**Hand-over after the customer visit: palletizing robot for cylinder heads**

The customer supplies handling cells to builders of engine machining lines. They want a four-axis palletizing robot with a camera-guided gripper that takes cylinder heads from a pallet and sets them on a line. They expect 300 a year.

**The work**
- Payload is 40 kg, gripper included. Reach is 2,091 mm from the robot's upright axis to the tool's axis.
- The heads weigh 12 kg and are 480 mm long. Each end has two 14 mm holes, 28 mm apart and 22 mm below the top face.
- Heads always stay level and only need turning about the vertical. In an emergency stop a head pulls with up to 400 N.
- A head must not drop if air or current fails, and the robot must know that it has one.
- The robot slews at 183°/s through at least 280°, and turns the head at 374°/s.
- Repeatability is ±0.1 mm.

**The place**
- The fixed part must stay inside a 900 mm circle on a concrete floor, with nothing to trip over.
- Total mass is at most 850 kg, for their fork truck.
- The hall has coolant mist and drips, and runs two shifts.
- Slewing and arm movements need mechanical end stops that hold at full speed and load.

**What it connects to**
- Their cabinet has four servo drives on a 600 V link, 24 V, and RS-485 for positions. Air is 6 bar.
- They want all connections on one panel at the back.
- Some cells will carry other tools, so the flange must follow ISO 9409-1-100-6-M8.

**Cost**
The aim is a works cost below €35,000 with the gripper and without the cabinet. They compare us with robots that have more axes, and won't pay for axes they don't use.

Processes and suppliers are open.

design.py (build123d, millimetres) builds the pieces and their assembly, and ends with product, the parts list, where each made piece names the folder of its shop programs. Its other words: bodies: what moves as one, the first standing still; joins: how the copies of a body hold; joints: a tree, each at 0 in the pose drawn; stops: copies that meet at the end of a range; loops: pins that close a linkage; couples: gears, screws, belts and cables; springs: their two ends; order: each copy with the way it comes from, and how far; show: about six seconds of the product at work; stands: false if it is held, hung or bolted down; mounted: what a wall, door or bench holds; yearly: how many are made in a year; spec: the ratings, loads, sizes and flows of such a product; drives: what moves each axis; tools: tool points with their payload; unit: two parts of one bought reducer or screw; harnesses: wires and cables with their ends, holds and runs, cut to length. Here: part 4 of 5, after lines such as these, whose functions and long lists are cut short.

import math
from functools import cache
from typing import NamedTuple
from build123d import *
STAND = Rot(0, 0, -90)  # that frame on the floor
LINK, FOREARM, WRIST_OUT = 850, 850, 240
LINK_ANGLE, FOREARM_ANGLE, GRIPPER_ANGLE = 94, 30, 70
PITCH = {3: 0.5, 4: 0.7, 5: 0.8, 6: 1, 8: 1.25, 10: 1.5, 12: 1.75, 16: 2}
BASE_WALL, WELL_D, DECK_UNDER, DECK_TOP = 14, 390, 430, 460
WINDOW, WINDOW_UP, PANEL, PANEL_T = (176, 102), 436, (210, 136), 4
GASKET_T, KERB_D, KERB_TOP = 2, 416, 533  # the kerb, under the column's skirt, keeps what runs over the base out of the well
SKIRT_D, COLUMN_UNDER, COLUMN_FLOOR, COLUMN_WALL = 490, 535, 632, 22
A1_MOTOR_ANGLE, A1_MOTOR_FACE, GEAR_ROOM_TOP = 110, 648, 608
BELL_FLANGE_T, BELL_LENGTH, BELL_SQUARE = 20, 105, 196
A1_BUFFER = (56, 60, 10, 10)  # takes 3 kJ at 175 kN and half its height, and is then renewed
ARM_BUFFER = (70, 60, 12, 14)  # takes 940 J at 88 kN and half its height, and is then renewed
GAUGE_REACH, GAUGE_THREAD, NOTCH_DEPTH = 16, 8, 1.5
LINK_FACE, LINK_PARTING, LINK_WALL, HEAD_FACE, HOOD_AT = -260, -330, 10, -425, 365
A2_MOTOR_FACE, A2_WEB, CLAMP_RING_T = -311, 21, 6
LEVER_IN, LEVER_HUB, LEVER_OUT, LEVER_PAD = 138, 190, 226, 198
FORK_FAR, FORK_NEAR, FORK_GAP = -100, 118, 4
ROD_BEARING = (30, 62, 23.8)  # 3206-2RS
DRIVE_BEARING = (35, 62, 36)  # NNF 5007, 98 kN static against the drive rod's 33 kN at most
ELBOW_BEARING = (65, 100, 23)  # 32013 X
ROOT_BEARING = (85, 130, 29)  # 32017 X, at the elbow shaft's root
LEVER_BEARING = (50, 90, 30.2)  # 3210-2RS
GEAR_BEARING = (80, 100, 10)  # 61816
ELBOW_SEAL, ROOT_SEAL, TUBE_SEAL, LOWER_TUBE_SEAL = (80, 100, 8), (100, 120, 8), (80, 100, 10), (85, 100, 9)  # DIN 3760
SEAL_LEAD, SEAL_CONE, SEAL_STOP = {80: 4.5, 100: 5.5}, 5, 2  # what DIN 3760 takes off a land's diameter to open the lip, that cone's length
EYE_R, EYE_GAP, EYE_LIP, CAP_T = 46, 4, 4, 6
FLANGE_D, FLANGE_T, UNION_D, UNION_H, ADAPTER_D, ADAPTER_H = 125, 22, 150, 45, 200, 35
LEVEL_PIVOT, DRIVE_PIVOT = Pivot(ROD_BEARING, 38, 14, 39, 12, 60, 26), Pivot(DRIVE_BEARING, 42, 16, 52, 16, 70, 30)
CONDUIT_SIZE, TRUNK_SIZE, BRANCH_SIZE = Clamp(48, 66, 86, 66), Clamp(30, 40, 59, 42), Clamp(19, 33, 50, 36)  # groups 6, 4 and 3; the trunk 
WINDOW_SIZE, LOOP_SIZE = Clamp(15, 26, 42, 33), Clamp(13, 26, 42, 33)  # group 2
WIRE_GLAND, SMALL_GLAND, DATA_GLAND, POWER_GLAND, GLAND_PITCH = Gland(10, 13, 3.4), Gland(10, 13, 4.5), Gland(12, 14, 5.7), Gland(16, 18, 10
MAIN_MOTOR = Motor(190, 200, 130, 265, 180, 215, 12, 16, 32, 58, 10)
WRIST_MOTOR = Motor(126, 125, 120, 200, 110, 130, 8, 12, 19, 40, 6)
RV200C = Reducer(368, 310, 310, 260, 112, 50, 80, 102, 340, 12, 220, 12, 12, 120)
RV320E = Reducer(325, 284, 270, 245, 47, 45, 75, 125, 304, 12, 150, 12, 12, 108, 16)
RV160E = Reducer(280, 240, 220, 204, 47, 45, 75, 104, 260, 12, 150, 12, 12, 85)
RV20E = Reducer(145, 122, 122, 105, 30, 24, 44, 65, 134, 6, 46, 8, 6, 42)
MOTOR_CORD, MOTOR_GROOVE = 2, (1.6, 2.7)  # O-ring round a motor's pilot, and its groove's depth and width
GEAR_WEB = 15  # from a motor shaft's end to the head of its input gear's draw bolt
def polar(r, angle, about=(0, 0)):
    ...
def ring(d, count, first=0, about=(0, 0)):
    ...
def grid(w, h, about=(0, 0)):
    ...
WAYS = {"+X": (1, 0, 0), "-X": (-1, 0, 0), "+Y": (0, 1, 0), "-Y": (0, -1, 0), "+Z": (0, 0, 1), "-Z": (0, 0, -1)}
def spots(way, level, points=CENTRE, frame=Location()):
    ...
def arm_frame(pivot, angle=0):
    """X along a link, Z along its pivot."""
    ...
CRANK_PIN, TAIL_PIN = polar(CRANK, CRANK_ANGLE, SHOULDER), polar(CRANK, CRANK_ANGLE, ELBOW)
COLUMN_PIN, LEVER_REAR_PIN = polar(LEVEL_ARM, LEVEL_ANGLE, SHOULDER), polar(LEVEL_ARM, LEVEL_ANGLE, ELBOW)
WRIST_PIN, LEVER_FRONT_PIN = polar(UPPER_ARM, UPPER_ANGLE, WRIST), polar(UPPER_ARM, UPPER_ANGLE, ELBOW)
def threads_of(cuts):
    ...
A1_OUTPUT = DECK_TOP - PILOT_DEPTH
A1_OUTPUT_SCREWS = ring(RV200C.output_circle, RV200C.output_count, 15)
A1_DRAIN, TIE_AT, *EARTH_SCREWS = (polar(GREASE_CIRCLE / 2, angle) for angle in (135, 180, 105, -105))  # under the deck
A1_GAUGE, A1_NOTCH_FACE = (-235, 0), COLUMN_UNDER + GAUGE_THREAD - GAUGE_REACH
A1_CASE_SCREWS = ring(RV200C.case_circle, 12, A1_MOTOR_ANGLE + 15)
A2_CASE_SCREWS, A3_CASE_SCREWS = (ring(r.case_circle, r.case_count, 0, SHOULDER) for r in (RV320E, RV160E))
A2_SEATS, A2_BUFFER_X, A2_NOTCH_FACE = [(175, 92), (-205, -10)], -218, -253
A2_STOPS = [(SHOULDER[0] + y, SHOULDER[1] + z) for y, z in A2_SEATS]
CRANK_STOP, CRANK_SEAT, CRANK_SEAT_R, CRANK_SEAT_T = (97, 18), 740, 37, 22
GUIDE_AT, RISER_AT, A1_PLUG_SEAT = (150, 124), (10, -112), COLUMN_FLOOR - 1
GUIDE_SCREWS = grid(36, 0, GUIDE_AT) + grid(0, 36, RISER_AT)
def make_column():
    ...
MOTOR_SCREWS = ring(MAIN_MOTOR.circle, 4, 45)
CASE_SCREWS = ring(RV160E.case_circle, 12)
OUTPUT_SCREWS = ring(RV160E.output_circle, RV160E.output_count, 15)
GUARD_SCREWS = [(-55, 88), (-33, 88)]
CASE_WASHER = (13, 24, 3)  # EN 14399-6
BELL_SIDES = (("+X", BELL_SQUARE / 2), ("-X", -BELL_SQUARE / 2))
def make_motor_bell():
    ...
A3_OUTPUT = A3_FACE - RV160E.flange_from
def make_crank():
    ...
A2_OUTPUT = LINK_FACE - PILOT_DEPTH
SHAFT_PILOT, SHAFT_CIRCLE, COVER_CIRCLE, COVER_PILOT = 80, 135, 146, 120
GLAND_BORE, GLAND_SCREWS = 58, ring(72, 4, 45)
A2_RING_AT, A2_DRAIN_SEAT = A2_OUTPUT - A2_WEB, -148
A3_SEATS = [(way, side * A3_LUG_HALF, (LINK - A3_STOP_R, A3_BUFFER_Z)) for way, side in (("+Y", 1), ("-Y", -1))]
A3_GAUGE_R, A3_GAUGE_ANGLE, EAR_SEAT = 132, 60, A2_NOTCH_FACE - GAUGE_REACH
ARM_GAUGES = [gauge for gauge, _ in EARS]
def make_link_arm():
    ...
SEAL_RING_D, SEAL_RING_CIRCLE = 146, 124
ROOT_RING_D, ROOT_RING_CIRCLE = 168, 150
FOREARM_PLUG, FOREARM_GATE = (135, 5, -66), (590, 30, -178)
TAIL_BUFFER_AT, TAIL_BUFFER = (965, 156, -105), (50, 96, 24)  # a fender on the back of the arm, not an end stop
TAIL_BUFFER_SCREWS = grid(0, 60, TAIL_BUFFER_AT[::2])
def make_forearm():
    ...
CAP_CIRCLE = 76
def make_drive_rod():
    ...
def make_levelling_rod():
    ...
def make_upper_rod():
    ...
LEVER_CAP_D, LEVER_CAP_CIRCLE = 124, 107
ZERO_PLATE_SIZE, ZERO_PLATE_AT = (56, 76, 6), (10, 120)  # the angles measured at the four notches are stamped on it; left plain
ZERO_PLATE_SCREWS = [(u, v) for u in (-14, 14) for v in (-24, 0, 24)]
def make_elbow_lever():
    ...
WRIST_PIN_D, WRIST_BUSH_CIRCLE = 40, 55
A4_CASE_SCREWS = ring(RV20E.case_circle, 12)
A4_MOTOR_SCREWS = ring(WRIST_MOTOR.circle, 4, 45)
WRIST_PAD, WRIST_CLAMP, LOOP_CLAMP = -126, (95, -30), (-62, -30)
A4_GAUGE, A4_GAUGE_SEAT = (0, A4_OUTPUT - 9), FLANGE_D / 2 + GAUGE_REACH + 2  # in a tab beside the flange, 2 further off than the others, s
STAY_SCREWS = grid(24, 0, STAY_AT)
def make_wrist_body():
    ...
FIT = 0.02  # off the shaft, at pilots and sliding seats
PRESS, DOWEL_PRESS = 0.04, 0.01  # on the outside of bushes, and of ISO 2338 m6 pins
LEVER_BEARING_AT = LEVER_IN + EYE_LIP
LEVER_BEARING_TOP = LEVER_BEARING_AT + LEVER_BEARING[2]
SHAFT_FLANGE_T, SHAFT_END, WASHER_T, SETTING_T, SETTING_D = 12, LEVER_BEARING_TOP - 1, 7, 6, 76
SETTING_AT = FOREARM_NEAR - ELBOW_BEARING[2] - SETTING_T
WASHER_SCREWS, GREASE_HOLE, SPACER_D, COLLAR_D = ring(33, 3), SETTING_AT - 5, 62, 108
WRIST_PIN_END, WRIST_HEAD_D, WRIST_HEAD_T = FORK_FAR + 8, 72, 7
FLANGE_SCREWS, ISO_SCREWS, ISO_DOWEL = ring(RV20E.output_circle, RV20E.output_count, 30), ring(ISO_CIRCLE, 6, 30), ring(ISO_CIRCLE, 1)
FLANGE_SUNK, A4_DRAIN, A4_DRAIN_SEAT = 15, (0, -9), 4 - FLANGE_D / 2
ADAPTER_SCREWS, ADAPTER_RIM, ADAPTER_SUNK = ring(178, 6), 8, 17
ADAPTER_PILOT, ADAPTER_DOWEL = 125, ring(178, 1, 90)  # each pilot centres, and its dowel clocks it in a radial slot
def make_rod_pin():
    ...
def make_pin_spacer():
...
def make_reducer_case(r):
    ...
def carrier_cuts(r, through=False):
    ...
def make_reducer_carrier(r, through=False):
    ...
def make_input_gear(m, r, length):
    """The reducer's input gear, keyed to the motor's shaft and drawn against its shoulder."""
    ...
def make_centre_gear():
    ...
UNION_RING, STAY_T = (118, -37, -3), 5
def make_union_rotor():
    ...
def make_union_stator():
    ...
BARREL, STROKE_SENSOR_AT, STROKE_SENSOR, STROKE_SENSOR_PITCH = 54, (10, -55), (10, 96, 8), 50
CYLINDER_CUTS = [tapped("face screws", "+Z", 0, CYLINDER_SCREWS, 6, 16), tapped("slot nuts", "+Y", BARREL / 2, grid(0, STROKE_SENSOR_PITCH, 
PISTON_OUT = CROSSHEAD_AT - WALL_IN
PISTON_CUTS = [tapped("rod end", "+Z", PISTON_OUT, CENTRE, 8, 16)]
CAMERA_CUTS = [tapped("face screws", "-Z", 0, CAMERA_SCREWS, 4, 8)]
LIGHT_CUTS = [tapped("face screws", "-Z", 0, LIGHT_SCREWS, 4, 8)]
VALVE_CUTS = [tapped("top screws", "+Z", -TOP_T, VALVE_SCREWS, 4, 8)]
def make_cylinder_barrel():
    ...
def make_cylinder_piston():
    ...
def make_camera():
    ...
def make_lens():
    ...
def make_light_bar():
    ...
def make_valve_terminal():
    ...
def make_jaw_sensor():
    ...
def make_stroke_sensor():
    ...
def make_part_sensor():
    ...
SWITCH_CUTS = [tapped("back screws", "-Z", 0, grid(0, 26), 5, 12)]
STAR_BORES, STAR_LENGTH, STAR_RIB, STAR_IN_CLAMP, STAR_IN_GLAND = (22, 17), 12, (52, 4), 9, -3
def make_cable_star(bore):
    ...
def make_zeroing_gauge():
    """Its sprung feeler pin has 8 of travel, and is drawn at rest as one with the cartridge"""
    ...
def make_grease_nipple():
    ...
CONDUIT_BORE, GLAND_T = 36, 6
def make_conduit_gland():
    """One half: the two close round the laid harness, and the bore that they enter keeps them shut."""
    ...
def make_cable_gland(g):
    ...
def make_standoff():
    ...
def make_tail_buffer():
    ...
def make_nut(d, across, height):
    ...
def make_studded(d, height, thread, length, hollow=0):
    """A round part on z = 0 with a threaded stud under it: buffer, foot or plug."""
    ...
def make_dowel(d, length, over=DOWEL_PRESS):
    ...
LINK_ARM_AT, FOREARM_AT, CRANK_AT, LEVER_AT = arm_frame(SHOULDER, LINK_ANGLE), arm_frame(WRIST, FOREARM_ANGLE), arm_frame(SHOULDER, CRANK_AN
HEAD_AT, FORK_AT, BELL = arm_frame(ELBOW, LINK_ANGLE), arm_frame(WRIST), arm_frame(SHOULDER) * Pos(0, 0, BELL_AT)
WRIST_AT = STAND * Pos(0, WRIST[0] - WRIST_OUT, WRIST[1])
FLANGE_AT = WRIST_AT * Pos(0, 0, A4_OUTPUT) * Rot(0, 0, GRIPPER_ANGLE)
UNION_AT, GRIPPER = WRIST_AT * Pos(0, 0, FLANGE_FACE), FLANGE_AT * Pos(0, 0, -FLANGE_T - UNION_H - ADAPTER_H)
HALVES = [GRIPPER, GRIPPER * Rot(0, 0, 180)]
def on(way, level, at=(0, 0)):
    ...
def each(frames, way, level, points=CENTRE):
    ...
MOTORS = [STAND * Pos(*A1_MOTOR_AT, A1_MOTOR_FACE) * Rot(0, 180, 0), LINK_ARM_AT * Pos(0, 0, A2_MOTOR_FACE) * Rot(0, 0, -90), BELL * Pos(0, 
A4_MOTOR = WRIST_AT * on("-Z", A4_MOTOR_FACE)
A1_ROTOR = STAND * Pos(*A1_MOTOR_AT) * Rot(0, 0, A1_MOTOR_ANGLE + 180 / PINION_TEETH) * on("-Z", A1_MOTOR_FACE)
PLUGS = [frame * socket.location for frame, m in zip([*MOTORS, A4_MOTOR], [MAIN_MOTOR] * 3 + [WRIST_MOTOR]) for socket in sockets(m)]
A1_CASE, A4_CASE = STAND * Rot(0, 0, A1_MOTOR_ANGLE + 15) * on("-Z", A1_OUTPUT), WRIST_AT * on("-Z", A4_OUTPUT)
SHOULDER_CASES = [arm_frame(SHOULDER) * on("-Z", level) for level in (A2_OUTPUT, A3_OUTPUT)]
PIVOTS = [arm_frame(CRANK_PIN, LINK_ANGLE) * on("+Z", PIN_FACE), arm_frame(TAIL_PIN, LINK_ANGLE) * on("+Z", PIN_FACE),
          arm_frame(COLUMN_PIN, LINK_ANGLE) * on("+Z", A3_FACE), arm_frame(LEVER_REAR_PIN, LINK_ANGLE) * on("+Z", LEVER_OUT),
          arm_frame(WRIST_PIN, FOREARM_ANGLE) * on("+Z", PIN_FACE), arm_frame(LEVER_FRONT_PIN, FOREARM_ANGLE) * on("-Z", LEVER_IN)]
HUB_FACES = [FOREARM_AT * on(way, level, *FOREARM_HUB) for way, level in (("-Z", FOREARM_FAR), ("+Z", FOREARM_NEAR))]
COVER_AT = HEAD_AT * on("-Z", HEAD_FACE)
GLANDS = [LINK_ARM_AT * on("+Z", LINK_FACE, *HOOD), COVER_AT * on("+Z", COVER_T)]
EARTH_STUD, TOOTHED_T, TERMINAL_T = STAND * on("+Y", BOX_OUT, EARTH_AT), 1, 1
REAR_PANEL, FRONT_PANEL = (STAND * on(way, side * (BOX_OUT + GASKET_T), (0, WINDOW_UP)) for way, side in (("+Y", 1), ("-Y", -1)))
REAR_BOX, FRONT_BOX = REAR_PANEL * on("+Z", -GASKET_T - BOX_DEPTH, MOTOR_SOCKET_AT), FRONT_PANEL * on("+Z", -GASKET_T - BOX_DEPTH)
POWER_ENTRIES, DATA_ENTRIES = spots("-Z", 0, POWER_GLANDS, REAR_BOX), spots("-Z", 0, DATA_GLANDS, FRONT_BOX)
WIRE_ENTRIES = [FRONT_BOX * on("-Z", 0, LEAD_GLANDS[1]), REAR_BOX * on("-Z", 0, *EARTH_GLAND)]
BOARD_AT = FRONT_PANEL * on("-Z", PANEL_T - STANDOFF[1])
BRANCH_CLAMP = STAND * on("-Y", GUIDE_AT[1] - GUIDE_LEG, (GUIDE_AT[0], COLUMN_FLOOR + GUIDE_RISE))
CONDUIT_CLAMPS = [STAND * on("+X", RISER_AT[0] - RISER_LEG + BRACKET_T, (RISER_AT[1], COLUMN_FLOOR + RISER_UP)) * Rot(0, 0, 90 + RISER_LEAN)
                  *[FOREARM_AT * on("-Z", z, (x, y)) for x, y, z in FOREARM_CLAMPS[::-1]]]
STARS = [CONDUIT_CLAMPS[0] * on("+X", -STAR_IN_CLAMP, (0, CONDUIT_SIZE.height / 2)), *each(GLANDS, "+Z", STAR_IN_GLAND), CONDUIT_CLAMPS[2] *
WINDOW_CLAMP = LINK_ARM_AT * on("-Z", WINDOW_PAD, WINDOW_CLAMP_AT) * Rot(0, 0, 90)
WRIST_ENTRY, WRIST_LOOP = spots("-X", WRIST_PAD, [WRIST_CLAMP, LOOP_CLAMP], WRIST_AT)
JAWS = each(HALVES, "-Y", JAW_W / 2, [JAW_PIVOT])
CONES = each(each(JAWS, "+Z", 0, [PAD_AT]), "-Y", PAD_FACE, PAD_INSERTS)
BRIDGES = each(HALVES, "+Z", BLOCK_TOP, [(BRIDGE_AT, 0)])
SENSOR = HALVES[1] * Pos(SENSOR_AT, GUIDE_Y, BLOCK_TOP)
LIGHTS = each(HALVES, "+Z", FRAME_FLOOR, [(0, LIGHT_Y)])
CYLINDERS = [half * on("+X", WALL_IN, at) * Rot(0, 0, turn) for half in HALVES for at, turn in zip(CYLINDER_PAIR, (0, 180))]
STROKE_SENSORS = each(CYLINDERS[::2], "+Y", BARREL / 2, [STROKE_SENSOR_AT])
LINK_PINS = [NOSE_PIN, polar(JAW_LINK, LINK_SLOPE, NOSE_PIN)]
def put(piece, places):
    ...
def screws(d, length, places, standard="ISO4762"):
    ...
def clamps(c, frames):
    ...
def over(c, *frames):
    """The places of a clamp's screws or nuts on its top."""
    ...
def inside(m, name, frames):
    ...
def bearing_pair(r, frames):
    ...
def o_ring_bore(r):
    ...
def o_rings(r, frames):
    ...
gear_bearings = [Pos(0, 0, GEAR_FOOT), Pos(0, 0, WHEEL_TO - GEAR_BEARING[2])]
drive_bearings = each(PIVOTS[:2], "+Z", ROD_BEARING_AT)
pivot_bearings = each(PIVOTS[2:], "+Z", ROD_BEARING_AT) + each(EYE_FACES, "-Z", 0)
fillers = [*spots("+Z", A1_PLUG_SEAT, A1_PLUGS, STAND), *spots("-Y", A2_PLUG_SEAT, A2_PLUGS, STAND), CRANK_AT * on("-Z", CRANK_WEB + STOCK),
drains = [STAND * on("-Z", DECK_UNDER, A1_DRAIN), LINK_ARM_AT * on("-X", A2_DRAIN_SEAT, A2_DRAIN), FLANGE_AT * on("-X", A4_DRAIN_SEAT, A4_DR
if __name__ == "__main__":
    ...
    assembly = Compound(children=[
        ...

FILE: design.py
        REAR_PANEL * on("-Z", 0, SMALL_SOCKETS["data"][1]) * make_nut(20, 24, 4),  # Data socket nut-1
        *put(make_nut(16, 20, 4), spots("-Z", 0, [at for d, at in SMALL_SOCKETS.values() if d == 16], REAR_PANEL)),  # Socket nut
        *screws(8, 40, spots("+Z", 28, frame=EARTH_STUD), "ISO4026"),  # Earth stud
        *put(make_ring(8.4, 15, TOOTHED_T), [EARTH_STUD * on("+Z", k * (TOOTHED_T + 6.8)) for k in (0, 1)]),  # Earth washer
        *put(make_nut(8, 13, 6.8), [EARTH_STUD * on("+Z", TOOTHED_T + k * (TOOTHED_T + 6.8)) for k in (0, 1)]),  # Earth nut
        *put(make_ring(6.4, 11, TOOTHED_T), spots("-Z", DECK_UNDER, EARTH_SCREWS, STAND)),  # Earth screw washer
        *screws(6, 12, spots("-Z", DECK_UNDER - TOOTHED_T - TERMINAL_T, EARTH_SCREWS, STAND)),  # Earth screw
        FRONT_PANEL * make_board_cover(),  # Board cover-1
        *screws(6, 16, each([REAR_PANEL, FRONT_PANEL], "+Z", PANEL_T, PANEL_HOLES[1])),  # Panel screw
        REAR_PANEL * on("+Z", -GASKET_T) * make_rear_gasket(),  # Rear gasket-1
        FRONT_PANEL * on("+Z", -GASKET_T) * make_front_gasket(),  # Front gasket-1
        REAR_BOX * make_terminal_box(),  # Terminal box-1
        FRONT_BOX * make_board_box(),  # Board box-1
        *screws(4, 16, spots("+Z", PANEL_T, REAR_LID_SCREWS, REAR_PANEL) + spots("+Z", PANEL_T, FRONT_LID_SCREWS, FRONT_PANEL), "ISO10642"),  # Box screw
        *put(make_cable_gland(POWER_GLAND), POWER_ENTRIES),  # Power gland
        *put(make_cable_gland(DATA_GLAND), DATA_ENTRIES),  # Data gland
        *put(make_cable_gland(WIRE_GLAND), WIRE_ENTRIES),  # Wire gland
        *put(make_standoff(), spots("-Z", PANEL_T, BOARD_HOLES, FRONT_PANEL)),  # Standoff
        BOARD_AT * make_resolver_board(),  # Resolver board-1
        *screws(3, 8, spots("+Z", BOARD_T, BOARD_HOLES, BOARD_AT)),  # Board screw
        A1_CASE * make_reducer_case(RV200C),  # A1 reducer case-1
        STAND * on("-Z", A1_OUTPUT) * make_reducer_carrier(RV200C),  # A1 reducer carrier-1
        *bearing_pair(RV200C, [A1_CASE]),  # A1 main bearing
        *o_rings(RV200C, [A1_CASE]),  # A1 O-ring
        STAND * Rot(0, 0, A1_MOTOR_ANGLE) * make_centre_gear(),  # A1 input gear-1
        *put(make_bearing_ring(GEAR_BEARING, False), gear_bearings),  # Gear bearing inner
        *put(make_bearing_ring(GEAR_BEARING, True), gear_bearings),  # Gear bearing outer
        *screws(12, 55, spots("-Z", A1_OUTPUT + RV200C.flange_from, A1_CASE_SCREWS, STAND)),  # A1 case screw
        *screws(12, 45, spots("-Z", DECK_UNDER, A1_OUTPUT_SCREWS, STAND)),  # A1 output screw
        STAND * make_column(),  # Column-1
        A1_ROTOR * make_pinion(),  # Pinion-1
        A1_ROTOR * on("+Z", MAIN_MOTOR.shaft_length + 1) * make_pinion_washer(),  # Pinion washer-1
        *screws(10, 25, spots("+Z", MAIN_MOTOR.shaft_length + 5, frame=A1_ROTOR)),  # Pinion screw
        *put(make_motor_housing(MAIN_MOTOR), MOTORS),  # Main motor housing
        *put(make_motor_rotor(MAIN_MOTOR), [A1_ROTOR, *MOTORS[1:]]),  # Main motor rotor
        *inside(MAIN_MOTOR, "stator", MOTORS),  # Main motor stator
        *inside(MAIN_MOTOR, "brake", MOTORS),  # Main motor brake
        *inside(MAIN_MOTOR, "resolver", MOTORS),  # Main motor resolver
        *inside(MAIN_MOTOR, "front bearing", MOTORS),  # Main motor front bearing
        *inside(MAIN_MOTOR, "rear bearing", MOTORS),  # Main motor rear bearing
        *screws(8, 12, each(MOTORS, "-Z", -MAIN_MOTOR.body, TIE_BOLTS)),  # Main motor tie bolt
        *screws(12, 35, each(MOTORS, "-Z", -MAIN_MOTOR.flange, MOTOR_SCREWS)),  # Motor screw
        *put(make_o_ring(MAIN_MOTOR.pilot, MOTOR_CORD), each(MOTORS, "+Z", MOTOR_GROOVE[0] / 2)),  # Main motor O-ring
        *put(make_motor_plug(), PLUGS),  # Motor plug
        *put(make_reducer_case(RV320E), SHOULDER_CASES[:1]),  # A2 reducer case
        LINK_ARM_AT * on("-Z", A2_OUTPUT) * make_reducer_carrier(RV320E),  # A2 reducer carrier-1
        *bearing_pair(RV320E, SHOULDER_CASES[:1]),  # A2 main bearing
        *o_rings(RV320E, SHOULDER_CASES[:1]),  # A2 O-ring
        MOTORS[1] * make_input_gear(MAIN_MOTOR, RV320E, 84),  # A2 input gear-1
        *screws(12, 55, spots("-X", A2_OUTPUT + RV320E.flange_from, A2_CASE_SCREWS, STAND)),  # A2 case screw
        LINK_ARM_AT * on("-Z", A2_RING_AT) * make_clamp_ring(),  # Clamp ring-1
        *screws(12, 45, spots("-Z", A2_RING_AT - CLAMP_RING_T, OUTPUT_SCREWS, LINK_ARM_AT)),  # A2 output screw
        *put(make_studded(*ARM_BUFFER), [STAND * on("+Z", z, (A2_BUFFER_X, y)) for y, z in A2_STOPS]),  # A2 buffer
        *put(make_studded(*ARM_BUFFER), [*(LINK_ARM_AT * on(*place) for place in A3_SEATS), STAND * on("+Z", CRANK_SEAT, CRANK_STOP)]),  # A3 buffer
        *put(make_reducer_case(RV160E), SHOULDER_CASES[1:]),  # A3 reducer case
        CRANK_AT * on("-Z", A3_OUTPUT) * make_reducer_carrier(RV160E, True),  # A3 reducer carrier-1
        *bearing_pair(RV160E, SHOULDER_CASES[1:]),  # A3 main bearing
        *o_rings(RV160E, SHOULDER_CASES[1:]),  # A3 O-ring
        MOTORS[2] * make_input_gear(MAIN_MOTOR, RV160E, 170),  # A3 input gear-1
        *screws(10, 30, each(MOTORS[1:], "+Z", MAIN_MOTOR.shaft_length + GEAR_WEB)),  # Draw bolt
        *put(make_ring(*CASE_WASHER), spots("+Z", BELL_FLANGE_T, CASE_SCREWS, BELL)),  # A3 case washer
        *screws(12, 80, spots("+Z", BELL_FLANGE_T + CASE_WASHER[2], CASE_SCREWS, BELL)),  # A3 case screw
        *screws(12, 120, spots("+Z", A3_OUTPUT + RV160E.length, OUTPUT_SCREWS, CRANK_AT)),  # A3 output screw
        CRANK_AT * make_crank(),  # Crank-1
        BELL * make_motor_bell(),  # Motor bell-1
        BELL * Pos(0, 0, GUARD_END) * Rot(0, 180, 0) * make_motor_guard(),  # Motor guard-1
        *screws(8, 20, [p for way, level in BELL_SIDES for p in spots(way, level + GUARD_T * sum(WAYS[way]), GUARD_SCREWS, BELL)]),  # Guard screw
        *put(make_studded(14, 3, 10, 8, 5), fillers + drains),  # Grease plug
        *put(make_zeroing_gauge(), [STAND * on("+Z", COLUMN_UNDER + GAUGE_THREAD, A1_GAUGE), *spots("-Z", EAR_SEAT, ARM_GAUGES, LINK_ARM_AT), WRIST_AT * on("+X", A4_GAUGE_SEAT, A4_GAUGE)]),  # Zeroing gauge
        STAND * Pos(*GUIDE_AT, COLUMN_FLOOR) * Rot(0, 0, -90) * make_cable_guide(),  # Cable guide-1
        STAND * Pos(*RISER_AT, COLUMN_FLOOR) * Rot(0, 0, 180) * make_conduit_bracket(),  # Conduit bracket-1
        *screws(6, 14, spots("+Z", COLUMN_FLOOR + BRACKET_T, GUIDE_SCREWS, STAND)),  # Bracket screw
        *clamps(BRANCH_SIZE, [BRANCH_CLAMP, WRIST_ENTRY]),  # Branch clamp
        *clamps(LOOP_SIZE, [WRIST_LOOP]),  # Loop clamp
        *screws(6, 50, over(BRANCH_SIZE, WRIST_ENTRY) + over(LOOP_SIZE, WRIST_LOOP)),  # Small clamp screw
        *clamps(CONDUIT_SIZE, CONDUIT_CLAMPS),  # Conduit clamp
        *screws(6, 80, over(CONDUIT_SIZE, *CONDUIT_CLAMPS)),  # Clamp screw
        LINK_ARM_AT * make_link_arm(),  # Link arm-1
        COVER_AT * make_head_cover(),  # Head cover-1
        *screws(6, 20, spots("+Z", COVER_T, ring(COVER_CIRCLE, 4, 45), COVER_AT), "ISO10642"),  # Cover screw
        *put(make_conduit_gland(), [gland * Rot(0, 0, turn) for gland in GLANDS for turn in (0, 180)]),  # Conduit gland
        *put(make_cable_star(STAR_BORES[0]), STARS[:2]),  # Large cable star
        *put(make_cable_star(STAR_BORES[1]), STARS[2:]),  # Small cable star
        *clamps(WINDOW_SIZE, [WINDOW_CLAMP]),  # Window clamp
        *screws(6, 50, over(WINDOW_SIZE, WINDOW_CLAMP)),  # Window clamp screw
        *screws(5, 16, each(GLANDS, "+Z", GLAND_T, GLAND_SCREWS)),  # Gland screw
        HEAD_AT * make_elbow_shaft(),  # Elbow shaft-1
        *screws(12, 35, spots("+Z", LINK_FACE + SHAFT_FLANGE_T, ring(SHAFT_CIRCLE, 8), HEAD_AT)),  # Elbow shaft screw
        FOREARM_AT * make_forearm(),  # Forearm-1
        FOREARM_AT * on("-Z", FOREARM_PLUG[2], FOREARM_PLUG[:2]) * make_studded(56, 3, 46 + 2 * PRESS, 8),  # Core plug-1
        FOREARM_AT * on("+Y", TAIL_BUFFER_AT[1], TAIL_BUFFER_AT[::2]) * make_tail_buffer(),  # Tail buffer-1
        *screws(6, 20, spots("+Y", TAIL_BUFFER_AT[1] + 8, TAIL_BUFFER_SCREWS, FOREARM_AT)),  # Tail buffer screw
        FOREARM_AT * Pos(FOREARM, 0) * make_hub_tube(),  # Hub tube-1
        HUB_FACES[0] * on("-Z", 0) * make_bearing_ring(ROOT_BEARING, False),  # Root bearing inner-1
        HUB_FACES[0] * on("-Z", 0) * make_bearing_ring(ROOT_BEARING, True),  # Root bearing outer-1
        HUB_FACES[0] * make_root_seal_ring(),  # Root seal ring-1
        HUB_FACES[0] * on("+Z", SEAL_STOP) * make_shaft_seal(ROOT_SEAL),  # Root seal-1
        HEAD_AT * on("+Z", SETTING_AT) * make_setting_ring(),  # Setting ring-1
        HUB_FACES[1] * on("-Z", 0) * make_bearing_ring(ELBOW_BEARING, False),  # Elbow bearing inner-1
        HUB_FACES[1] * on("-Z", 0) * make_bearing_ring(ELBOW_BEARING, True),  # Elbow bearing outer-1
        HUB_FACES[1] * make_seal_ring(),  # Seal ring-1
        HUB_FACES[1] * on("+Z", SEAL_STOP) * make_shaft_seal(ELBOW_SEAL),  # Elbow seal-1
        HEAD_AT * on("+Z", SHAFT_END) * make_grease_nipple(),  # Grease nipple-1
        *screws(5, 20, spots("+Z", SEAL_STOP + ROOT_SEAL[2], ring(ROOT_RING_CIRCLE, 6), HUB_FACES[0]) + spots("+Z", SEAL_STOP + ELBOW_SEAL[2], ring(SEAL_RING_CIRCLE, 6), HUB_FACES[1]), "ISO10642"),  # Seal ring screw
        LEVER_AT * make_elbow_spacer(),  # Elbow spacer-1
        LEVER_AT * make_elbow_lever(),  # Elbow lever-1
        LEVER_AT * on("+Z", LEVER_BEARING_AT) * make_bearing_ring(LEVER_BEARING, False),  # Lever bearing inner-1
        LEVER_AT * on("+Z", LEVER_BEARING_AT) * make_bearing_ring(LEVER_BEARING, True),  # Lever bearing outer-1
        HEAD_AT * on("+Z", LEVER_BEARING_TOP) * make_elbow_washer(),  # Elbow washer-1
        *screws(8, 25, spots("+Z", LEVER_BEARING_TOP + WASHER_T, WASHER_SCREWS, HEAD_AT)),  # Elbow washer screw
        LEVER_AT * make_lever_cap(),  # Lever cap-1
        *screws(5, 16, spots("+Z", LEVER_HUB + CAP_T, ring(LEVER_CAP_CIRCLE, 6), LEVER_AT), "ISO10642"),  # Lever cap screw
        LEVER_AT * on("+Z", LEVER_PAD, ZERO_PLATE_AT) * make_zeroing_plate(),  # Zeroing plate-1
        *screws(8, 18, spots("+Z", LEVER_PAD + ZERO_PLATE_SIZE[2], ZERO_PLATE_SCREWS, LEVER_AT * Pos(*ZERO_PLATE_AT))),  # Zeroing plate screw
        arm_frame(CRANK_PIN, LINK_ANGLE) * make_drive_rod(),  # Drive rod-1
        arm_frame(COLUMN_PIN, LINK_ANGLE) * make_levelling_rod(),  # Levelling rod-1
        arm_frame(WRIST_PIN, FOREARM_ANGLE) * make_upper_rod(),  # Upper rod-1
        *put(make_bearing_ring(ROD_BEARING, False), pivot_bearings),  # Pivot bearing inner
        *put(make_bearing_ring(ROD_BEARING, True), pivot_bearings),  # Pivot bearing outer
        *put(make_pin_spacer(), PIVOTS[2:]),  # Pin spacer
        *put(make_rod_pin(), PIVOTS[2:]),  # Rod pin
        *screws(LEVEL_PIVOT.screw, LEVEL_PIVOT.screw_length, each(PIVOTS[2:], "+Z", LEVEL_PIVOT.screw_at)),  # Pin screw
        *put(make_rod_cap(), PIVOTS[2:]),  # Rod cap
        *put(make_bearing_ring(DRIVE_BEARING, False), drive_bearings),  # Drive bearing inner
        *put(make_bearing_ring(DRIVE_BEARING, True), drive_bearings),  # Drive bearing outer
        *put(make_drive_spacer(), PIVOTS[:2]),  # Drive spacer
        *put(make_drive_pin(), PIVOTS[:2]),  # Drive pin
        *screws(DRIVE_PIVOT.screw, DRIVE_PIVOT.screw_length, each(PIVOTS[:2], "+Z", DRIVE_PIVOT.screw_at)),  # Drive pin screw
        *put(make_drive_cap(), PIVOTS[:2]),  # Drive cap
        *screws(5, 16, [place for p, frames in ((DRIVE_PIVOT, PIVOTS[:2]), (LEVEL_PIVOT, PIVOTS[2:])) for place in each(frames, "+Z", EYE_GAP + p.width + CAP_T, ring(CAP_CIRCLE, 4, 45))], "ISO10642"),  # Rod cap screw
        WRIST_AT * make_wrist_body(),  # Wrist body-1
        FORK_AT * make_wrist_shaft(),  # Wrist shaft-1
        FORK_AT * make_wrist_spacer(),  # Wrist spacer-1
        FORK_AT * make_wrist_bush(),  # Wrist bush-1
        *screws(6, 20, spots("-Z", FORK_FAR - WRIST_HEAD_T, ring(WRIST_BUSH_CIRCLE, 4, 45), FORK_AT), "ISO10642"),  # Wrist bush screw
        *screws(12, 35, spots("-Z", FORK_FAR - WRIST_HEAD_T, frame=FORK_AT)),  # Wrist shaft screw
        *screws(8, 12, spots("+Z", FORK_NEAR + WRIST_HEAD_T, frame=FORK_AT)),  # Blanking screw
        A4_MOTOR * make_motor_housing(WRIST_MOTOR),  # Wrist motor housing-1
        A4_MOTOR * make_motor_rotor(WRIST_MOTOR),  # Wrist motor rotor-1
        *inside(WRIST_MOTOR, "stator", [A4_MOTOR]),  # Wrist motor stator
        *inside(WRIST_MOTOR, "brake", [A4_MOTOR]),  # Wrist motor brake
        *inside(WRIST_MOTOR, "resolver", [A4_MOTOR]),  # Wrist motor resolver
        *inside(WRIST_MOTOR, "front bearing", [A4_MOTOR]),  # Wrist motor front bearing
        *inside(WRIST_MOTOR, "rear bearing", [A4_MOTOR]),  # Wrist motor rear bearing
        *screws(8, 25, spots("-Z", -WRIST_MOTOR.flange, A4_MOTOR_SCREWS, A4_MOTOR)),  # Wrist motor screw
        A4_MOTOR * on("+Z", MOTOR_GROOVE[0] / 2) * make_o_ring(WRIST_MOTOR.pilot, MOTOR_CORD),  # Wrist motor O-ring-1
        A4_CASE * make_reducer_case(RV20E),  # A4 reducer case-1
        FLANGE_AT * on("-Z", 0) * make_reducer_carrier(RV20E),  # A4 reducer carrier-1
        *bearing_pair(RV20E, [A4_CASE]),  # A4 main bearing
        *o_rings(RV20E, [A4_CASE]),  # A4 O-ring
        A4_MOTOR * make_input_gear(WRIST_MOTOR, RV20E, 80),  # A4 input gear-1
        *screws(6, 25, each([A4_MOTOR], "+Z", WRIST_MOTOR.shaft_length + GEAR_WEB)),  # Wrist draw bolt
        *screws(6, 30, spots("+Z", -RV20E.flange_from, A4_CASE_SCREWS, A4_CASE)),  # A4 case screw
        FLANGE_AT * make_tool_flange(),  # Tool flange-1
        *screws(8, 20, spots("-Z", FLANGE_SUNK - FLANGE_T, FLANGE_SCREWS, FLANGE_AT)),  # A4 output screw
        *put(make_dowel(8, 18), spots("-Z", 10 - FLANGE_T, ISO_DOWEL, FLANGE_AT) + spots("-Z", ADAPTER_H + 10, ISO_DOWEL, GRIPPER) + spots("-Z", ADAPTER_RIM, ADAPTER_DOWEL, GRIPPER)),  # Tool dowel
        FLANGE_AT * on("+Z", -FLANGE_T) * make_union_rotor(),  # Union rotor-1
        UNION_AT * make_union_stator(),  # Union stator-1
        *screws(6, 16, spots("-X", WRIST_PAD - STAY_T, STAY_SCREWS, WRIST_AT)),  # Stay screw
        GRIPPER * make_gripper_adapter(),  # Gripper adapter-1

        *screws(8, 75, spots("-Z", ADAPTER_SUNK, ISO_SCREWS, GRIPPER)),  # Tool screw
        *screws(8, 18, spots("+Z", ADAPTER_RIM, ADAPTER_SCREWS, GRIPPER)),  # Adapter screw
        GRIPPER * on("+Z", -TOP_T) * make_top_plate(),  # Top plate-1
        GRIPPER * on("+Z", FRAME_FLOOR - BOTTOM_T) * make_bottom_plate(),  # Bottom plate-1
        *put(make_end_wall(), each(HALVES, "+X", WALL_IN)),  # End wall
        *put(make_dowel(6, 16), [half * on(way, level, (WALL_IN + x, y)) for half in HALVES for way, level in (("+Z", -TOP_T - 10), ("-Z", FRAME_FLOOR + 10)) for y, x in WALL_PINS]),  # Wall dowel
        *screws(6, 20, spots("+Z", 0, WALL_SCREWS, GRIPPER)),  # Top plate screw
        *screws(6, 16, spots("-Z", FRAME_FLOOR - BOTTOM_T, WALL_SCREWS, GRIPPER)),  # Bottom plate screw
        *put(make_post(), spots("+Z", 0, POSTS, GRIPPER)),  # Post
        *screws(10, 40, spots("+Z", 15, POSTS, GRIPPER), "ISO4026"),  # Post stud
        *put(make_post_cap(), spots("+Z", 0, POSTS, GRIPPER)),  # Post cap
        *put(make_studded(28, 10, 10, 20), spots("-Z", FRAME_FLOOR - BOTTOM_T, POSTS, GRIPPER)),  # Gripper foot
        *put(make_guide_rod(), each(HALVES, "+X", 0, GUIDES[:1])),  # Guide rod
        *screws(6, 10, spots("-Z", GUIDE_Z - GUIDE_D / 2 - 10, SET_SCREWS, GRIPPER), "ISO4026"),  # Rod set screw
        *put(make_cylinder_barrel(), CYLINDERS),  # Cylinder barrel
        *put(make_cylinder_piston(), CYLINDERS),  # Cylinder piston
        *screws(6, 20, each(CYLINDERS, "+Z", WALL_T - 6, CYLINDER_SCREWS)),  # Cylinder screw
        *put(make_crosshead(), each(HALVES, "+X", CROSSHEAD_AT)),  # Crosshead
        *put(make_pusher(), each(HALVES, "-Y", NOSE_W / 2)),  # Pusher
        *screws(6, 35, each(HALVES, "-X", CROSSHEAD_AT + PUSHER_SUNK, PUSHER_SCREWS)),  # Pusher screw
        *put(make_bridge(), BRIDGES),  # Bridge
        *put(make_ring(0, BRIDGE_PLUG_D + 2 * PRESS, BRIDGE_SIZE[2]), each(BRIDGES, "+Z", 0, BRIDGE_PLUGS)),  # Lubricant plug
        *screws(6, 25, each(HALVES, "+Z", BLOCK_TOP + BRIDGE_SIZE[2], grid(*BRIDGE_PITCH, (BRIDGE_AT, 0)))),  # Bridge screw
        *put(make_ring(GUIDE_D + FIT, BUSH_D - 2 * FIT, CROSSHEAD_T), each(HALVES, "+X", CROSSHEAD_AT, GUIDES)),  # Ball bush
        *screws(8, 30, each(CYLINDERS, "+Z", PISTON_OUT + CROSSHEAD_T - 24)),  # Piston screw
        *put(make_right_pivot_block(), each(HALVES, "-Y", -BLOCK_IN)),  # Right pivot block
        *put(make_left_pivot_block(), each(HALVES, "-Y", BLOCK_IN + BLOCK_T)),  # Left pivot block
        *screws(8, 30, each(HALVES, "+X", BLOCK_TO - BLOCK_SUNK, GUIDES)),  # Block screw
        *put(make_jaw(), JAWS),  # Jaw
        *put(make_dowel(AXLE_D, 90), each(JAWS, "+Z", JAW_W / 2 - 45)),  # Jaw axle
        *put(make_ring(AXLE_D + 0.05, AXLE_D + 2 + PRESS, 20), [jaw * Pos(0, 0, z) for jaw in JAWS for z in (0, JAW_W - 20)]),  # Axle bush
        *put(make_jaw_pad(), each(JAWS, "+Z", 0, [PAD_AT])),  # Jaw pad
        *screws(8, 35, each(JAWS, "+Y", JAW.cuts[-1].level, JAW.cuts[-1].points)),  # Pad screw
        *put(make_pad_insert(), CONES),  # Pad insert
        *put(make_cone_spring(), each(CONES, "+Z", -SPRING_SEAT)),  # Cone spring
        *put(make_ring(*STEM_WASHER), each(CONES, "-Z", -STEM_END)),  # Cone washer
        *screws(5, 12, each(CONES, "-Z", -STEM_END - STEM_WASHER[2])),  # Cone screw
        *put(make_jaw_link(), [place * Rot(0, 0, LINK_SLOPE) for place in each(HALVES, "-Y", JAW_LINK_T / 2, [polar(JAW_LINK / 2, LINK_SLOPE, NOSE_PIN)])]),  # Jaw link
        *put(make_ring(LINK_PIN_D + 2 * PRESS, LINK_PIN_D + 2 + PRESS, JAW_LINK_T), each(HALVES, "-Y", JAW_LINK_T / 2, LINK_PINS)),  # Link bush
        *put(make_dowel(LINK_PIN_D, NOSE_W, PRESS), each(HALVES, "-Y", NOSE_W / 2, LINK_PINS)),  # Link pin
        GRIPPER * make_valve_terminal(),  # Valve terminal-1
        *screws(4, 16, spots("+Z", 0, VALVE_SCREWS, GRIPPER)),  # Valve screw
        GRIPPER * on("+Z", FRAME_FLOOR) * make_camera(),  # Camera-1
        GRIPPER * on("+Z", FRAME_FLOOR) * make_lens(),  # Lens-1
        *put(make_light_bar(), LIGHTS),  # Light bar
        *screws(4, 12, spots("-Z", FRAME_FLOOR - BOTTOM_T, CAMERA_SCREWS, GRIPPER) + each(LIGHTS, "-Z", -BOTTOM_T, LIGHT_SCREWS)),  # Camera screw
        SENSOR * make_jaw_sensor(),  # Jaw sensor-1
        *screws(4, 16, spots("+Z", 8, grid(20, 0), SENSOR)),  # Sensor screw
        *put(make_stroke_sensor(), STROKE_SENSORS),  # Stroke sensor
        *screws(3, 12, each(STROKE_SENSORS, "+Z", STROKE_SENSOR[2], grid(0, STROKE_SENSOR_PITCH))),  # Stroke sensor screw
        GRIPPER * on("+Z", FRAME_FLOOR, PART_SENSOR_AT) * make_part_sensor(),  # Part sensor-1
        GRIPPER * on("-Z", FRAME_FLOOR - BOTTOM_T, PART_SENSOR_AT) * make_nut(12, 17, 4),  # Part sensor nut-1
    ])


# ======== The product
ORANGE, BLACK = "#dc7426 paint", "#1d1d1f paint"
IRON, CAST_ALU, ALU, MILD, C45, ALLOY = "ductile iron", "aluminium A356", "aluminium 6061-T6", "mild steel S235", "steel C45", "alloy steel 42CrMo4"
# The foundry solution treats and ages the A356 castings to T6 before they are machined; the temper is part of their casting step.
MADE = [
    (MILD, BLACK, ["Floor ring", "Pedestal shell", "Top ring", "Hatch", "Connector plate", "Board cover", "Switch bracket"]),
    (MILD, "zinc steel", ["Harness hanger", "Cable guide", "Conduit bracket"]),
    (MILD, ORANGE, ["Motor guard", "Zeroing plate"]),
    (IRON, BLACK, ["Base"]),
    (IRON, ORANGE, ["Crank"]),
    (CAST_ALU, ORANGE, ["Column", "Motor bell", "Link arm", "Elbow lever", "Drive rod", "Levelling rod", "Wrist body"]),
    (CAST_ALU, "#2b2628 paint", ["Forearm", "Upper rod"]),
    (ALLOY, "blackened steel", ["Rod pin", "Drive pin", "Elbow shaft", "Clamp ring", "Stop block"]),
    (ALLOY, ORANGE, ["Wrist shaft", "Wrist bush"]),
    (C45, "blackened steel", ["Pin spacer", "Drive spacer", "Elbow spacer", "Elbow washer", "Cable tube", "Pinion washer", "Jaw link", "Pusher", "Pad insert"]),
    (C45, "steel", ["Setting ring", "Wrist spacer"]),
    ("spring steel", "steel", ["Cone spring"]),
    ("rubber NBR", "black rubber", ["Front gasket", "Rear gasket"]),
    ("phosphor bronze", "bronze", ["Bridge"]),
    (C45, "zinc steel", ["Tool flange"]),
    ("case-hardening steel 16MnCr5", "steel", ["Pinion"]),
    ("hardened shaft steel", "steel", ["Guide rod"]),
    (ALU, ORANGE, ["Rod cap", "Drive cap", "Lever cap", "Head cover"]),
    (ALU, "aluminium", ["Board box", "Terminal box", "Seal ring", "Root seal ring", "Hub tube", "Gripper adapter", "Top plate", "Bottom plate", "End wall", "Post", "Crosshead", "Right pivot block", "Left pivot block", "Jaw"]),
    (ALU, "#cf8f86 paint", ["Post cap"]),
    ("acetal (POM)", "#9c2630 plastic", ["Jaw pad"]),
    ("acetal (POM)", "black plastic", ["Tube liner"]),
    ("FR4", "green plastic", ["Resolver board"]),
]
# Cap screws are class 12.9 and set with thread locker; the reducers' output faces get a liquid gasket
STANDARD = {
    "ISO4017 M16x50": ["Foot bolt"], "ISO7089 M16": ["Foot washer"], "ISO4026 M8x40": ["Earth stud"], "ISO4032 M8": ["Earth nut"], "ISO4032 M6": ["Clamp nut"],
    "ISO4762 M16x70": ["Drive pin screw"], "ISO4762 M16x40": ["Stop screw"], "ISO4762 M12x120": ["A3 output screw"], "ISO4762 M12x80": ["A3 case screw"], "ISO4762 M12x60": ["Pin screw"],
    "ISO4762 M12x55": ["A1 case screw", "A2 case screw"], "ISO4762 M12x45": ["A1 output screw", "A2 output screw"],
    "ISO4762 M12x35": ["Motor screw", "Elbow shaft screw", "Wrist shaft screw"], "ISO4762 M10x30": ["Draw bolt"], "ISO4762 M10x25": ["Pinion screw"], "ISO4762 M6x25": ["Wrist draw bolt", "Bridge screw"],
    "ISO4762 M8x75": ["Tool screw"], "ISO4762 M8x35": ["Pad screw"], "ISO4762 M8x12": ["Blanking screw"], "ISO4762 M6x35": ["Pusher screw"], "ISO4762 M3x12": ["Stroke sensor screw"],
    "ISO4762 M8x30": ["Piston screw", "Block screw"], "ISO4762 M8x25": ["Elbow washer screw", "Wrist motor screw"], "ISO4762 M8x20": ["Guard screw", "A4 output screw"],
    "ISO4762 M8x18": ["Zeroing plate screw", "Adapter screw"], "ISO4762 M6x80": ["Clamp screw"], "ISO4762 M6x55": ["Clamp bolt"], "ISO4762 M6x50": ["Small clamp screw", "Window clamp screw"], "ISO4762 M6x30": ["A4 case screw"],
    "ISO4762 M6x20": ["Tail buffer screw", "Top plate screw", "Cylinder screw"], "ISO4762 M6x16": ["Tube screw", "Stay screw", "Bottom plate screw", "Panel screw"],
    "ISO4762 M6x14": ["Hanger screw", "Switch bracket screw", "Bracket screw"], "ISO4762 M6x12": ["Hatch screw", "Earth screw"], "ISO4762 M5x16": ["Gland screw"], "ISO4762 M5x12": ["Switch screw", "Cone screw"],
    "ISO4762 M4x16": ["Valve screw", "Sensor screw"], "ISO4762 M4x12": ["Camera screw"], "ISO4762 M4x10": ["Socket screw"], "ISO4762 M3x8": ["Board screw"],
    "ISO10642 M6x20": ["Cover screw", "Wrist bush screw"], "ISO10642 M5x20": ["Seal ring screw"], "ISO10642 M4x16": ["Box screw"],
    "ISO10642 M5x16": ["Lever cap screw", "Rod cap screw"], "ISO4026 M10x40": ["Post stud"], "ISO4026 M6x10": ["Rod set screw"],
    "ISO2338 12x30": ["Foot dowel"], "ISO2338 8x18": ["Tool dowel"], "ISO2338 6x16": ["Wall dowel"], "ISO2338 16x90": ["Jaw axle"],
    **{f"ORING {o_ring_bore(r)}x3": [f"A{axis} O-ring"] for axis, r in enumerate((RV200C, RV320E, RV160E, RV20E), 1)},
    f"ORING {MAIN_MOTOR.pilot}x{MOTOR_CORD}": ["Main motor O-ring"], f"ORING {WRIST_MOTOR.pilot}x{MOTOR_CORD}": ["Wrist motor O-ring"],
}
SCREW_FINISH = {**dict.fromkeys(["A2 case screw", "A3 case screw", "Guard screw", "Lever cap screw", "Rod cap screw", "Cover screw", "Wrist bush screw"], ORANGE),
                **dict.fromkeys(["Motor screw", "Blanking screw", "Foot bolt", "Foot washer"], "zinc steel"), "Box screw": BLACK}


def bought(name, grams, finish="steel", material="steel", threads=()):
    return {"bought": name, "grams": grams, "finish": finish, "material": material, "threads": list(threads)}


def thread(male, d, pitch, z0, z1, along=Plane.XY):
    return {"male": male, "d": d, "pitch": pitch, "from": list(along.from_local_coords((0, 0, z0))), "to": list(along.from_local_coords((0, 0, z1)))}


def motor_pieces(kind, m, name, grams):
    shares = {"stator": (0.4, "copper"), "brake": (0.08, "steel"), "resolver": (0.02, "brass"), "front bearing": (0.01, "steel"), "rear bearing": (0.01, "steel")}
    return {f"{kind} motor housing": bought(name, round(0.23 * grams), BLACK, "aluminium", [thread(True, SOCKET_D, 1, 0, -12, s) for s in sockets(m)]),
            f"{kind} motor rotor": bought(name, round(0.25 * grams), threads=threads_of(rotor_cuts(m))),
            **{f"{kind} motor {part}": bought(name, round(share * grams), finish) for part, (share, finish) in shares.items()},
            **({"Main motor tie bolt": bought(name, 12, "zinc steel")} if m == MAIN_MOTOR else {})}


def reducer_pieces(axis, r, name, grams, gear):
    return {f"{axis} reducer case": bought(name, round(0.4 * grams), ORANGE), f"{axis} main bearing": bought(name, round(0.03 * grams)), f"{axis} input gear": bought(name, gear),
            f"{axis} reducer carrier": bought(name, round(0.54 * grams), threads=threads_of(carrier_cuts(r, axis == "A3")))}


def bearing_pieces(kind, name, grams):
    return {f"{kind} bearing {side}": bought(name, grams // 2) for side in ("inner", "outer")}


UNION, CYLINDER = "rotary feed-through, ISO 9409-1-100 with a slotted dowel hole toward the robot: slip ring for 24 V 2 A and gigabit Ethernet, one air passage 10 bar", "compact pneumatic cylinder ISO 21287, bore 40, stroke 64, rod extended 13, magnetic piston, with push-in fittings"
BOUGHT = {
    **motor_pieces("Main", MAIN_MOTOR, "AC servo motor 3.8 kW 600 V, 18 Nm, 55 Nm peak, with 24 V holding brake, resolver and PTC thermal protector", 23000),
    **motor_pieces("Wrist", WRIST_MOTOR, "AC servo motor 1 kW 600 V, 4 Nm, 12 Nm peak, with 24 V holding brake, resolver and PTC thermal protector", 7000),
    **reducer_pieces("A1", RV200C, "hollow cycloidal reducer RV-200C, 34.86:1, ground h7 pilots, with centre gear", 50000, 8000),
    **reducer_pieces("A2", RV320E, "cycloidal reducer RV-320E, 129:1", 44300, 600),
    **reducer_pieces("A3", RV160E, "cycloidal reducer RV-160E, 101:1, through-bolt output", 26400, 1700),
    **reducer_pieces("A4", RV20E, "cycloidal reducer RV-20E, 57:1", 4700, 300),
    **bearing_pieces("Gear", "ball bearing 61816, 80x100x10", 150),
    **bearing_pieces("Elbow", "taper roller bearing 32013 X, 65x100x23", 630),
    **bearing_pieces("Root", "taper roller bearing 32017 X, 85x130x29", 1350),
    **bearing_pieces("Drive", "sealed double-row full complement cylindrical roller bearing NNF 5007 C3, 35x62x36", 480),
    **bearing_pieces("Lever", "double-row angular contact ball bearing 3210-2RS C3, 50x90x30.2", 700),
    **bearing_pieces("Pivot", "double-row angular contact ball bearing 3206-2RS C3, 30x62x23.8", 290),
    "Lower tube seal": bought("radial shaft seal DIN 3760 85x100x9", 30, "black rubber", "rubber NBR"),
    "Upper tube seal": bought("radial shaft seal DIN 3760 80x100x10", 40, "black rubber", "rubber NBR"),
    # The elbow's seals have their lips outward, so that old grease can leave under them.
    "Elbow seal": bought("radial shaft seal DIN 3760 80x100x8", 30, "black rubber", "rubber NBR"),
    "Root seal": bought("radial shaft seal DIN 3760 100x120x8", 40, "black rubber", "rubber NBR"),
    "Grease nipple": bought("grease nipple M12, head to DIN 71412 A", 12, "zinc steel", threads=[thread(True, 12, 1.75, 0, -8)]),
    "A3 case washer": bought("hardened washer EN 14399-6, 13x24x3", 7, ORANGE),
    "Diamond dowel": bought("hardened and ground diamond dowel pin 12 m6 x 30", 22),
    "Earth washer": bought("toothed washer DIN 6798 A 8.4", 1, "zinc steel"),
    "Earth screw washer": bought("toothed washer DIN 6798 A 6.4", 0.5, "zinc steel"),
    "Tie mount": bought("screw-on cable tie mount", 3, "black plastic", "PA6"),
    "Motor plug": bought("M23 motor plug", 120, "nickel", "zinc", [thread(False, SOCKET_D, 1, -10, 0)]),
    "Trunk clamp": bought(f"cable clamp half DIN 3015, {TRUNK_SIZE.bore}", 35, "black plastic", "PA6"),
    "Branch clamp": bought(f"cable clamp half DIN 3015, {BRANCH_SIZE.bore}", 20, "black plastic", "PA6"),
    "Loop clamp": bought(f"cable clamp half DIN 3015, {LOOP_SIZE.bore}", 20, "black plastic", "PA6"),
    "Window clamp": bought(f"cable clamp half DIN 3015, {WINDOW_SIZE.bore}", 20, "black plastic", "PA6"),
    "Conduit clamp": bought(f"conduit clamp half DIN 3015, {CONDUIT_SIZE.bore}, grooved bore", 30, "black plastic", "PA6"),
    "Conduit gland": bought("half of a split flanged swivel gland for conduit", 30, "black plastic", "PA6"),
    **{f"{size} cable star": bought(f"slit strain relief star for conduit {CONDUIT_BORE}, {lines} lines", 20, "black rubber", "rubber NBR") for size, lines in (("Large", 7), ("Small", 5))},
    **{f"{kind} gland": bought(f"cable gland M{g.thread}x{GLAND_PITCH}, IP68, with O-ring", grams, "nickel", "brass", [thread(True, g.thread, GLAND_PITCH, 0, -8)])
       for kind, g, grams in (("Switch", SMALL_GLAND, 10), ("Wire", WIRE_GLAND, 10), ("Data", DATA_GLAND, 13), ("Power", POWER_GLAND, 22))},
    "Standoff": bought("blind self-clinching standoff M3x10", 0.7, "zinc steel", threads=[thread(False, 3, PITCH[3], STANDOFF[1], 3)]),
    "Core plug": bought("ribbed sealing plug 46", 8, "black plastic", "LDPE"),
    **{f"{axis} buffer": bought(f"{kind} stop buffer {d}x{height}, {hardness}, with M{stud} stud", grams, "black rubber", material, [thread(True, stud, PITCH[stud], 0, -length)])
       for axis, (d, height, stud, length), grams, kind, hardness, material in (
           ("A1", A1_BUFFER, 210, "polyester elastomer", "72 Shore D, 3 kJ", "TPE"), *((axis, ARM_BUFFER, 350, "polyurethane", "95 Shore A", "TPU") for axis in ("A2", "A3")))},
    "Tail buffer": bought("block buffer 96x50x24 on a steel plate", 320, "black rubber", "steel"),
    "Gripper foot": bought("rubber foot 28x10 with M10 stud", 25, "black rubber", "rubber NBR", [thread(True, 10, 1.5, 0, -20)]),
    "Grease plug": bought("screw plug M10 with sealing ring", 8, ORANGE, threads=[thread(True, 10, 1.5, 0, -8)]),
    "Zeroing gauge": bought("gauge cartridge M8 with feeler pin and cap", 15, "blackened steel", threads=[thread(True, 8, 1.25, 0, -8)]),
    "Reference switch": bought("inductive reference switch 24 V 10 mA, 15 mm on any metal, with lead", 250, "#55585a plastic", "PBT-GF30", threads_of(SWITCH_CUTS)),
    "Motor socket": bought("heavy-duty bulkhead socket, size 24 B, 24 pins 16 A 600 V, leading earth contact with earth and screen rail", 380, "grey paint", "aluminium"),
    "Data socket": bought("M17 panel socket, 4 pins", 45, "nickel", "brass", [thread(True, 20, 1.5, 0, -SOCKET_THREAD)]),
    "Tool socket": bought("M12 A-coded panel socket, 5 pins", 25, "nickel", "brass", [thread(True, 16, 1.5, 0, -SOCKET_THREAD)]),
    "Camera socket": bought("M12 X-coded panel socket, 8 pins", 25, "nickel", "brass", [thread(True, 16, 1.5, 0, -SOCKET_THREAD)]),
    "Air socket": bought("push-in bulkhead fitting for 6 mm hose", 25, "nickel", "brass", [thread(True, 16, 1.5, 0, -SOCKET_THREAD)]),
    "Data socket nut": bought("lock nut M20x1.5", 8, "nickel", "brass", [thread(False, 20, 1.5, 0, 4)]),
    "Socket nut": bought("lock nut M16x1.5", 6, "nickel", "brass", [thread(False, 16, 1.5, 0, 4)]),
    "Union rotor": bought(UNION, 1400, "aluminium", "aluminium"),
    "Union stator": bought(UNION, 1000, "aluminium", "aluminium"),
    "Cylinder barrel": bought(CYLINDER, 460, "aluminium", "aluminium", threads_of(CYLINDER_CUTS)),
    "Cylinder piston": bought(CYLINDER, 210, threads=threads_of(PISTON_CUTS)),
    "Ball bush": bought("linear ball bush LM20UU, 20x32x42", 90),
    "Link pin": bought("hardened and ground pin 10x32, knurled at one end", 20),
    "Cone washer": bought("large washer ISO 7093 M5", 1.5, "zinc steel"),
    "Lubricant plug": bought("solid lubricant plug 8x10, PTFE with graphite", 1, "black plastic", "PTFE"),
    "Axle bush": bought("wrapped PTFE-lined bush 16x18x20", 8, "bronze", "bronze"),
    "Link bush": bought("wrapped PTFE-lined bush 10x12x12", 3, "bronze", "bronze"),
    "Valve terminal": bought("IO-Link valve terminal 24 V 2 W: bistable double-solenoid 5/2 valve with check valves, eight outlets, two outputs and six inputs on spring terminals", 300, "aluminium", "aluminium", threads_of(VALVE_CUTS)),
    "Camera": bought("gigabit Ethernet camera, 5 megapixels, PoE 3 W", 200, "#2c3a42 paint", "aluminium", [*threads_of(CAMERA_CUTS), thread(False, 25.4, 0.794, 0, 6)]),
    "Lens": bought("C-mount lens 12 mm", 160, "black paint", "aluminium", [thread(True, 25.4, 0.794, 0, 4)]),
    "Light bar": bought("LED light bar 24 V 6 W, six LEDs, with lead", 220, "black paint", "aluminium", threads_of(LIGHT_CUTS)),
    "Jaw sensor": bought("flat inductive jaw sensor 24 V 10 mA, 4 mm on any metal, with lead", 50, "nickel", "brass"),
    "Stroke sensor": bought("magnetic cylinder sensor 24 V 15 mA, two taught switch points over 96 mm, with lead", 20, "black plastic", "PA6"),
    "Part sensor": bought("optical sensor M12 24 V 20 mA, background suppression set to 100 mm, with lead", 30, "nickel", "brass", [thread(True, 12, 1, 0, -13)]),
    "Part sensor nut": bought("lock nut M12x1", 4, "nickel", "brass", [thread(False, 12, 1, 0, 4)]),
}


def copies(name, count=1, first=1):
    return [f"{name}-{k}" for k in range(first, first + count)]


def share(name, count, k):
    """The k-th set of count copies."""
    return copies(name, count, count * (k - 1) + 1)


def motor(kind, k):
    return [f"{kind} motor {part}-{k}" for part in ("housing", *motor_insides(MAIN_MOTOR))] + share("Main motor tie bolt", 4, k) * (kind == "Main")


def case(axis, count=12):
    return [f"{axis} reducer case-1", *copies(f"{axis} main bearing", 2), f"{axis} O-ring-1", *copies(f"{axis} case screw", count)]


def carrier(axis, count=12):
    return [f"{axis} reducer carrier-1", *copies(f"{axis} output screw", count)]


def mounted_motor(k):
    return [*motor("Main", k), f"Main motor O-ring-{k}", *share("Motor screw", 4, k), *share("Motor plug", 2, k)]


def pivot(k):
    """Pin, spacer, screw, inner ring, outer ring and cap at the k-th end of a rod."""
    if k <= 2:
        return [f"Drive {name}-{k}" for name in ("pin", "spacer", "pin screw", "bearing inner", "bearing outer", "cap")]
    return [f"{name}-{k - 2}" for name in ("Rod pin", "Pin spacer", "Pin screw", "Pivot bearing inner", "Pivot bearing outer", "Rod cap")]


def pin(k):
    return pivot(k)[:4]


def eye(k):
    return [*pivot(k)[4:], *share("Rod cap screw", 4, k)]


def bearing(kind, k):
    return [f"{kind} bearing inner-{k}", f"{kind} bearing outer-{k}"]


def point(frame, *local):
    return [round(v, 3) for v in (frame * Pos(*local)).position] if local else point(frame, 0, 0, 0)


def heading(frame, *local):
    return [round(v, 6) for v in (frame * Pos(*(local or (0, 0, 1)))).position - frame.position]


def fit(names, way=None, travel=80):
    """A step of the order; a named way is one of the base's frame."""
    names = [names] if isinstance(names, str) else names
    return {"put": names, "from": heading(STAND, *WAYS[way]) if isinstance(way, str) else way, "travel": travel} if way else {"put": names}


def lead(names, frame, *moves):
    return {**fit(names), "path": [heading(frame, *move) for move in moves]}


def hinge(name, carried_by, moves, at, axis, **more):
    return {"name": name, "type": "hinge", "on": carried_by, "moves": moves, "at": at, "axis": axis, **more}


def fit_reducer(axis, way, travel):
    unit = [f"{axis} reducer case-1", f"{axis} reducer carrier-1", *copies(f"{axis} main bearing", 2)] + ["A1 input gear-1"] * (axis == "A1")
    back = "+X" if axis in ("A2", "A3") else "+Z"
    gear = [fit(bearing("Gear", 1), "-Z"), fit(bearing("Gear", 2), "+Z"), fit("Lower tube seal-1", "-Z")] * (axis == "A1")
    return [{"group": f"{axis} reducer", "steps": [fit(unit), *gear, fit(f"{axis} O-ring-1", back, 120)]}, fit(f"@{axis} reducer", way, travel)]


def fit_motor(axis, kind, k, front, way):
    rotor, gear, bolt = BODIES[f"{axis} rotor"]
    return [{"group": f"{axis} motor", "steps": [fit([*motor(kind, k), rotor]), fit(f"{kind} motor O-ring-{k}", front), fit(gear, front), fit(bolt, front, 140)]}, fit(f"@{axis} motor", way, 280)]


def fit_eye(k):
    _, spacer, _, *rings, _ = pivot(k)
    return [fit(rings, heading(PIVOTS[k - 1])), fit(spacer, heading(PIVOTS[k - 1], 0, 0, -1))]


def fit_pin(k):
    out, (shaft, _, screw, _, _, cap) = heading(PIVOTS[k - 1]), pivot(k)
    return [fit(shaft, out, 70), fit(screw, out, 100), {"put": [cap], "path": [[14 * v for v in out], heading(STAND, 0, 100, 100)]}, fit(share("Rod cap screw", 4, k), out, 17)]


def fit_clamp(name, k, frame, fasteners, nuts=()):
    return [fit(f"{name}-{2 * k}", heading(frame, 1, 0, 0), 40), fit(fasteners, heading(frame), 72), *[fit(nuts, heading(frame, 0, 0, -1), 10)] * bool(nuts)]


def fit_gland(k, star):
    side, out = heading(GLANDS[k - 1], 0, 1, 0), heading(GLANDS[k - 1])
    return [{"group": f"gland {k}", "steps": [fit(f"Conduit gland-{2 * k - 1}"), fit(star, side), fit(f"Conduit gland-{2 * k}", side)]}, fit(f"@gland {k}", out, 100), fit(share("Gland screw", 4, k), out, 100)]


def fit_box(name, gasket, glands, k, panel):
    inward = heading(panel, 0, 0, -1)
    return [fit(gasket, inward), {"group": name, "steps": [fit(f"{name}-1"), fit(glands, inward)]}, fit(f"@{name}", inward), fit(share("Box screw", 4, k), heading(panel))]


def fit_cylinders(k):
    out, back = heading(HALVES[k - 1], 1, 0, 0), heading(HALVES[k - 1], -1, 0, 0)
    pair = [*share("Cylinder barrel", 2, k), *share("Cylinder piston", 2, k)]
    return [{"group": f"wall {k}", "steps": [fit(f"End wall-{k}"), fit(share("Wall dowel", 2, 2 * k - 1), "+Z"), fit(share("Wall dowel", 2, 2 * k), "-Z"), fit(pair, back), fit(share("Cylinder screw", 8, k), out),
                                             fit(f"Stroke sensor-{k}", "+Z"), fit(share("Stroke sensor screw", 2, k), "+Z")]}, fit(f"@wall {k}", "+Z", 140)]


def gripper_half(k):
    half = HALVES[k - 1]
    out, back, side, other = (heading(half, *way) for way in ((1, 0, 0), (-1, 0, 0), (0, 1, 0), (0, -1, 0)))
    return [
        {"group": f"jaw {k}", "steps": [
            fit(f"Jaw-{k}"), fit(f"Axle bush-{2 * k - 1}", side), fit(f"Axle bush-{2 * k}", other), fit(f"Jaw pad-{k}", "-Z"), fit(share("Pad screw", 2, k), "+Z"),
            fit(share("Cone spring", 2, k), "-Z"), fit(share("Pad insert", 2, k), "-Z"), fit(share("Cone washer", 2, k), "+Z"), fit(share("Cone screw", 2, k), "+Z"),
            {"group": f"link {k}", "steps": [fit(f"Jaw link-{k}"), fit(share("Link bush", 2, k), side)]}, fit(f"@link {k}", back), fit(f"Link pin-{2 * k}", side),
            fit(f"Pusher-{k}", back), fit(f"Link pin-{2 * k - 1}", side), fit(f"Crosshead-{k}", back), fit([*share("Ball bush", 2, k), *share("Pusher screw", 2, k)], back),
            fit(f"Jaw axle-{k}", side, 100), fit(f"Left pivot block-{k}", side), fit(f"Right pivot block-{k}", other),
            {"group": f"bridge {k}", "steps": [fit(f"Bridge-{k}"), fit(share("Lubricant plug", 4, k), "+Z")]}, fit(f"@bridge {k}", "+Z"), fit(share("Bridge screw", 4, k), "+Z")]},
        fit(f"@jaw {k}", out, 160), fit([*share("Piston screw", 2, k), *share("Block screw", 2, k)], out, 100)]


RODS = ["Drive rod", "Levelling rod", "Upper rod"]
X, Z = heading(STAND, 1, 0, 0), heading(STAND)
BODIES = {
    "base": ["Base-1"],
    "column": ["Column-1", *case("A1"), *case("A2", RV320E.case_count), *case("A3"), *mounted_motor(1), *mounted_motor(3), "Upper tube seal-1", "Motor bell-1", "Motor guard-1", *copies("Guard screw", 4), *pin(3),
               *copies("A2 buffer", 2), "A3 buffer-3", *copies("A3 case washer", 12), *copies("Grease plug", 3), "Grease plug-5", "Grease plug-10", "Zeroing gauge-1", "Cable guide-1", "Conduit bracket-1", *copies("Bracket screw", 4),
               *copies("Branch clamp", 2), *copies("Clamp screw", 2), *copies("Conduit clamp", 2), "Large cable star-1", *copies("Clamp bolt", 2, 3), *copies("Clamp nut", 4, 3)],
    "A1 gear": ["A1 input gear-1", *copies("Gear bearing outer", 2)],
    "A1 rotor": ["Main motor rotor-1", "Pinion-1", "Pinion washer-1", "Pinion screw-1"],
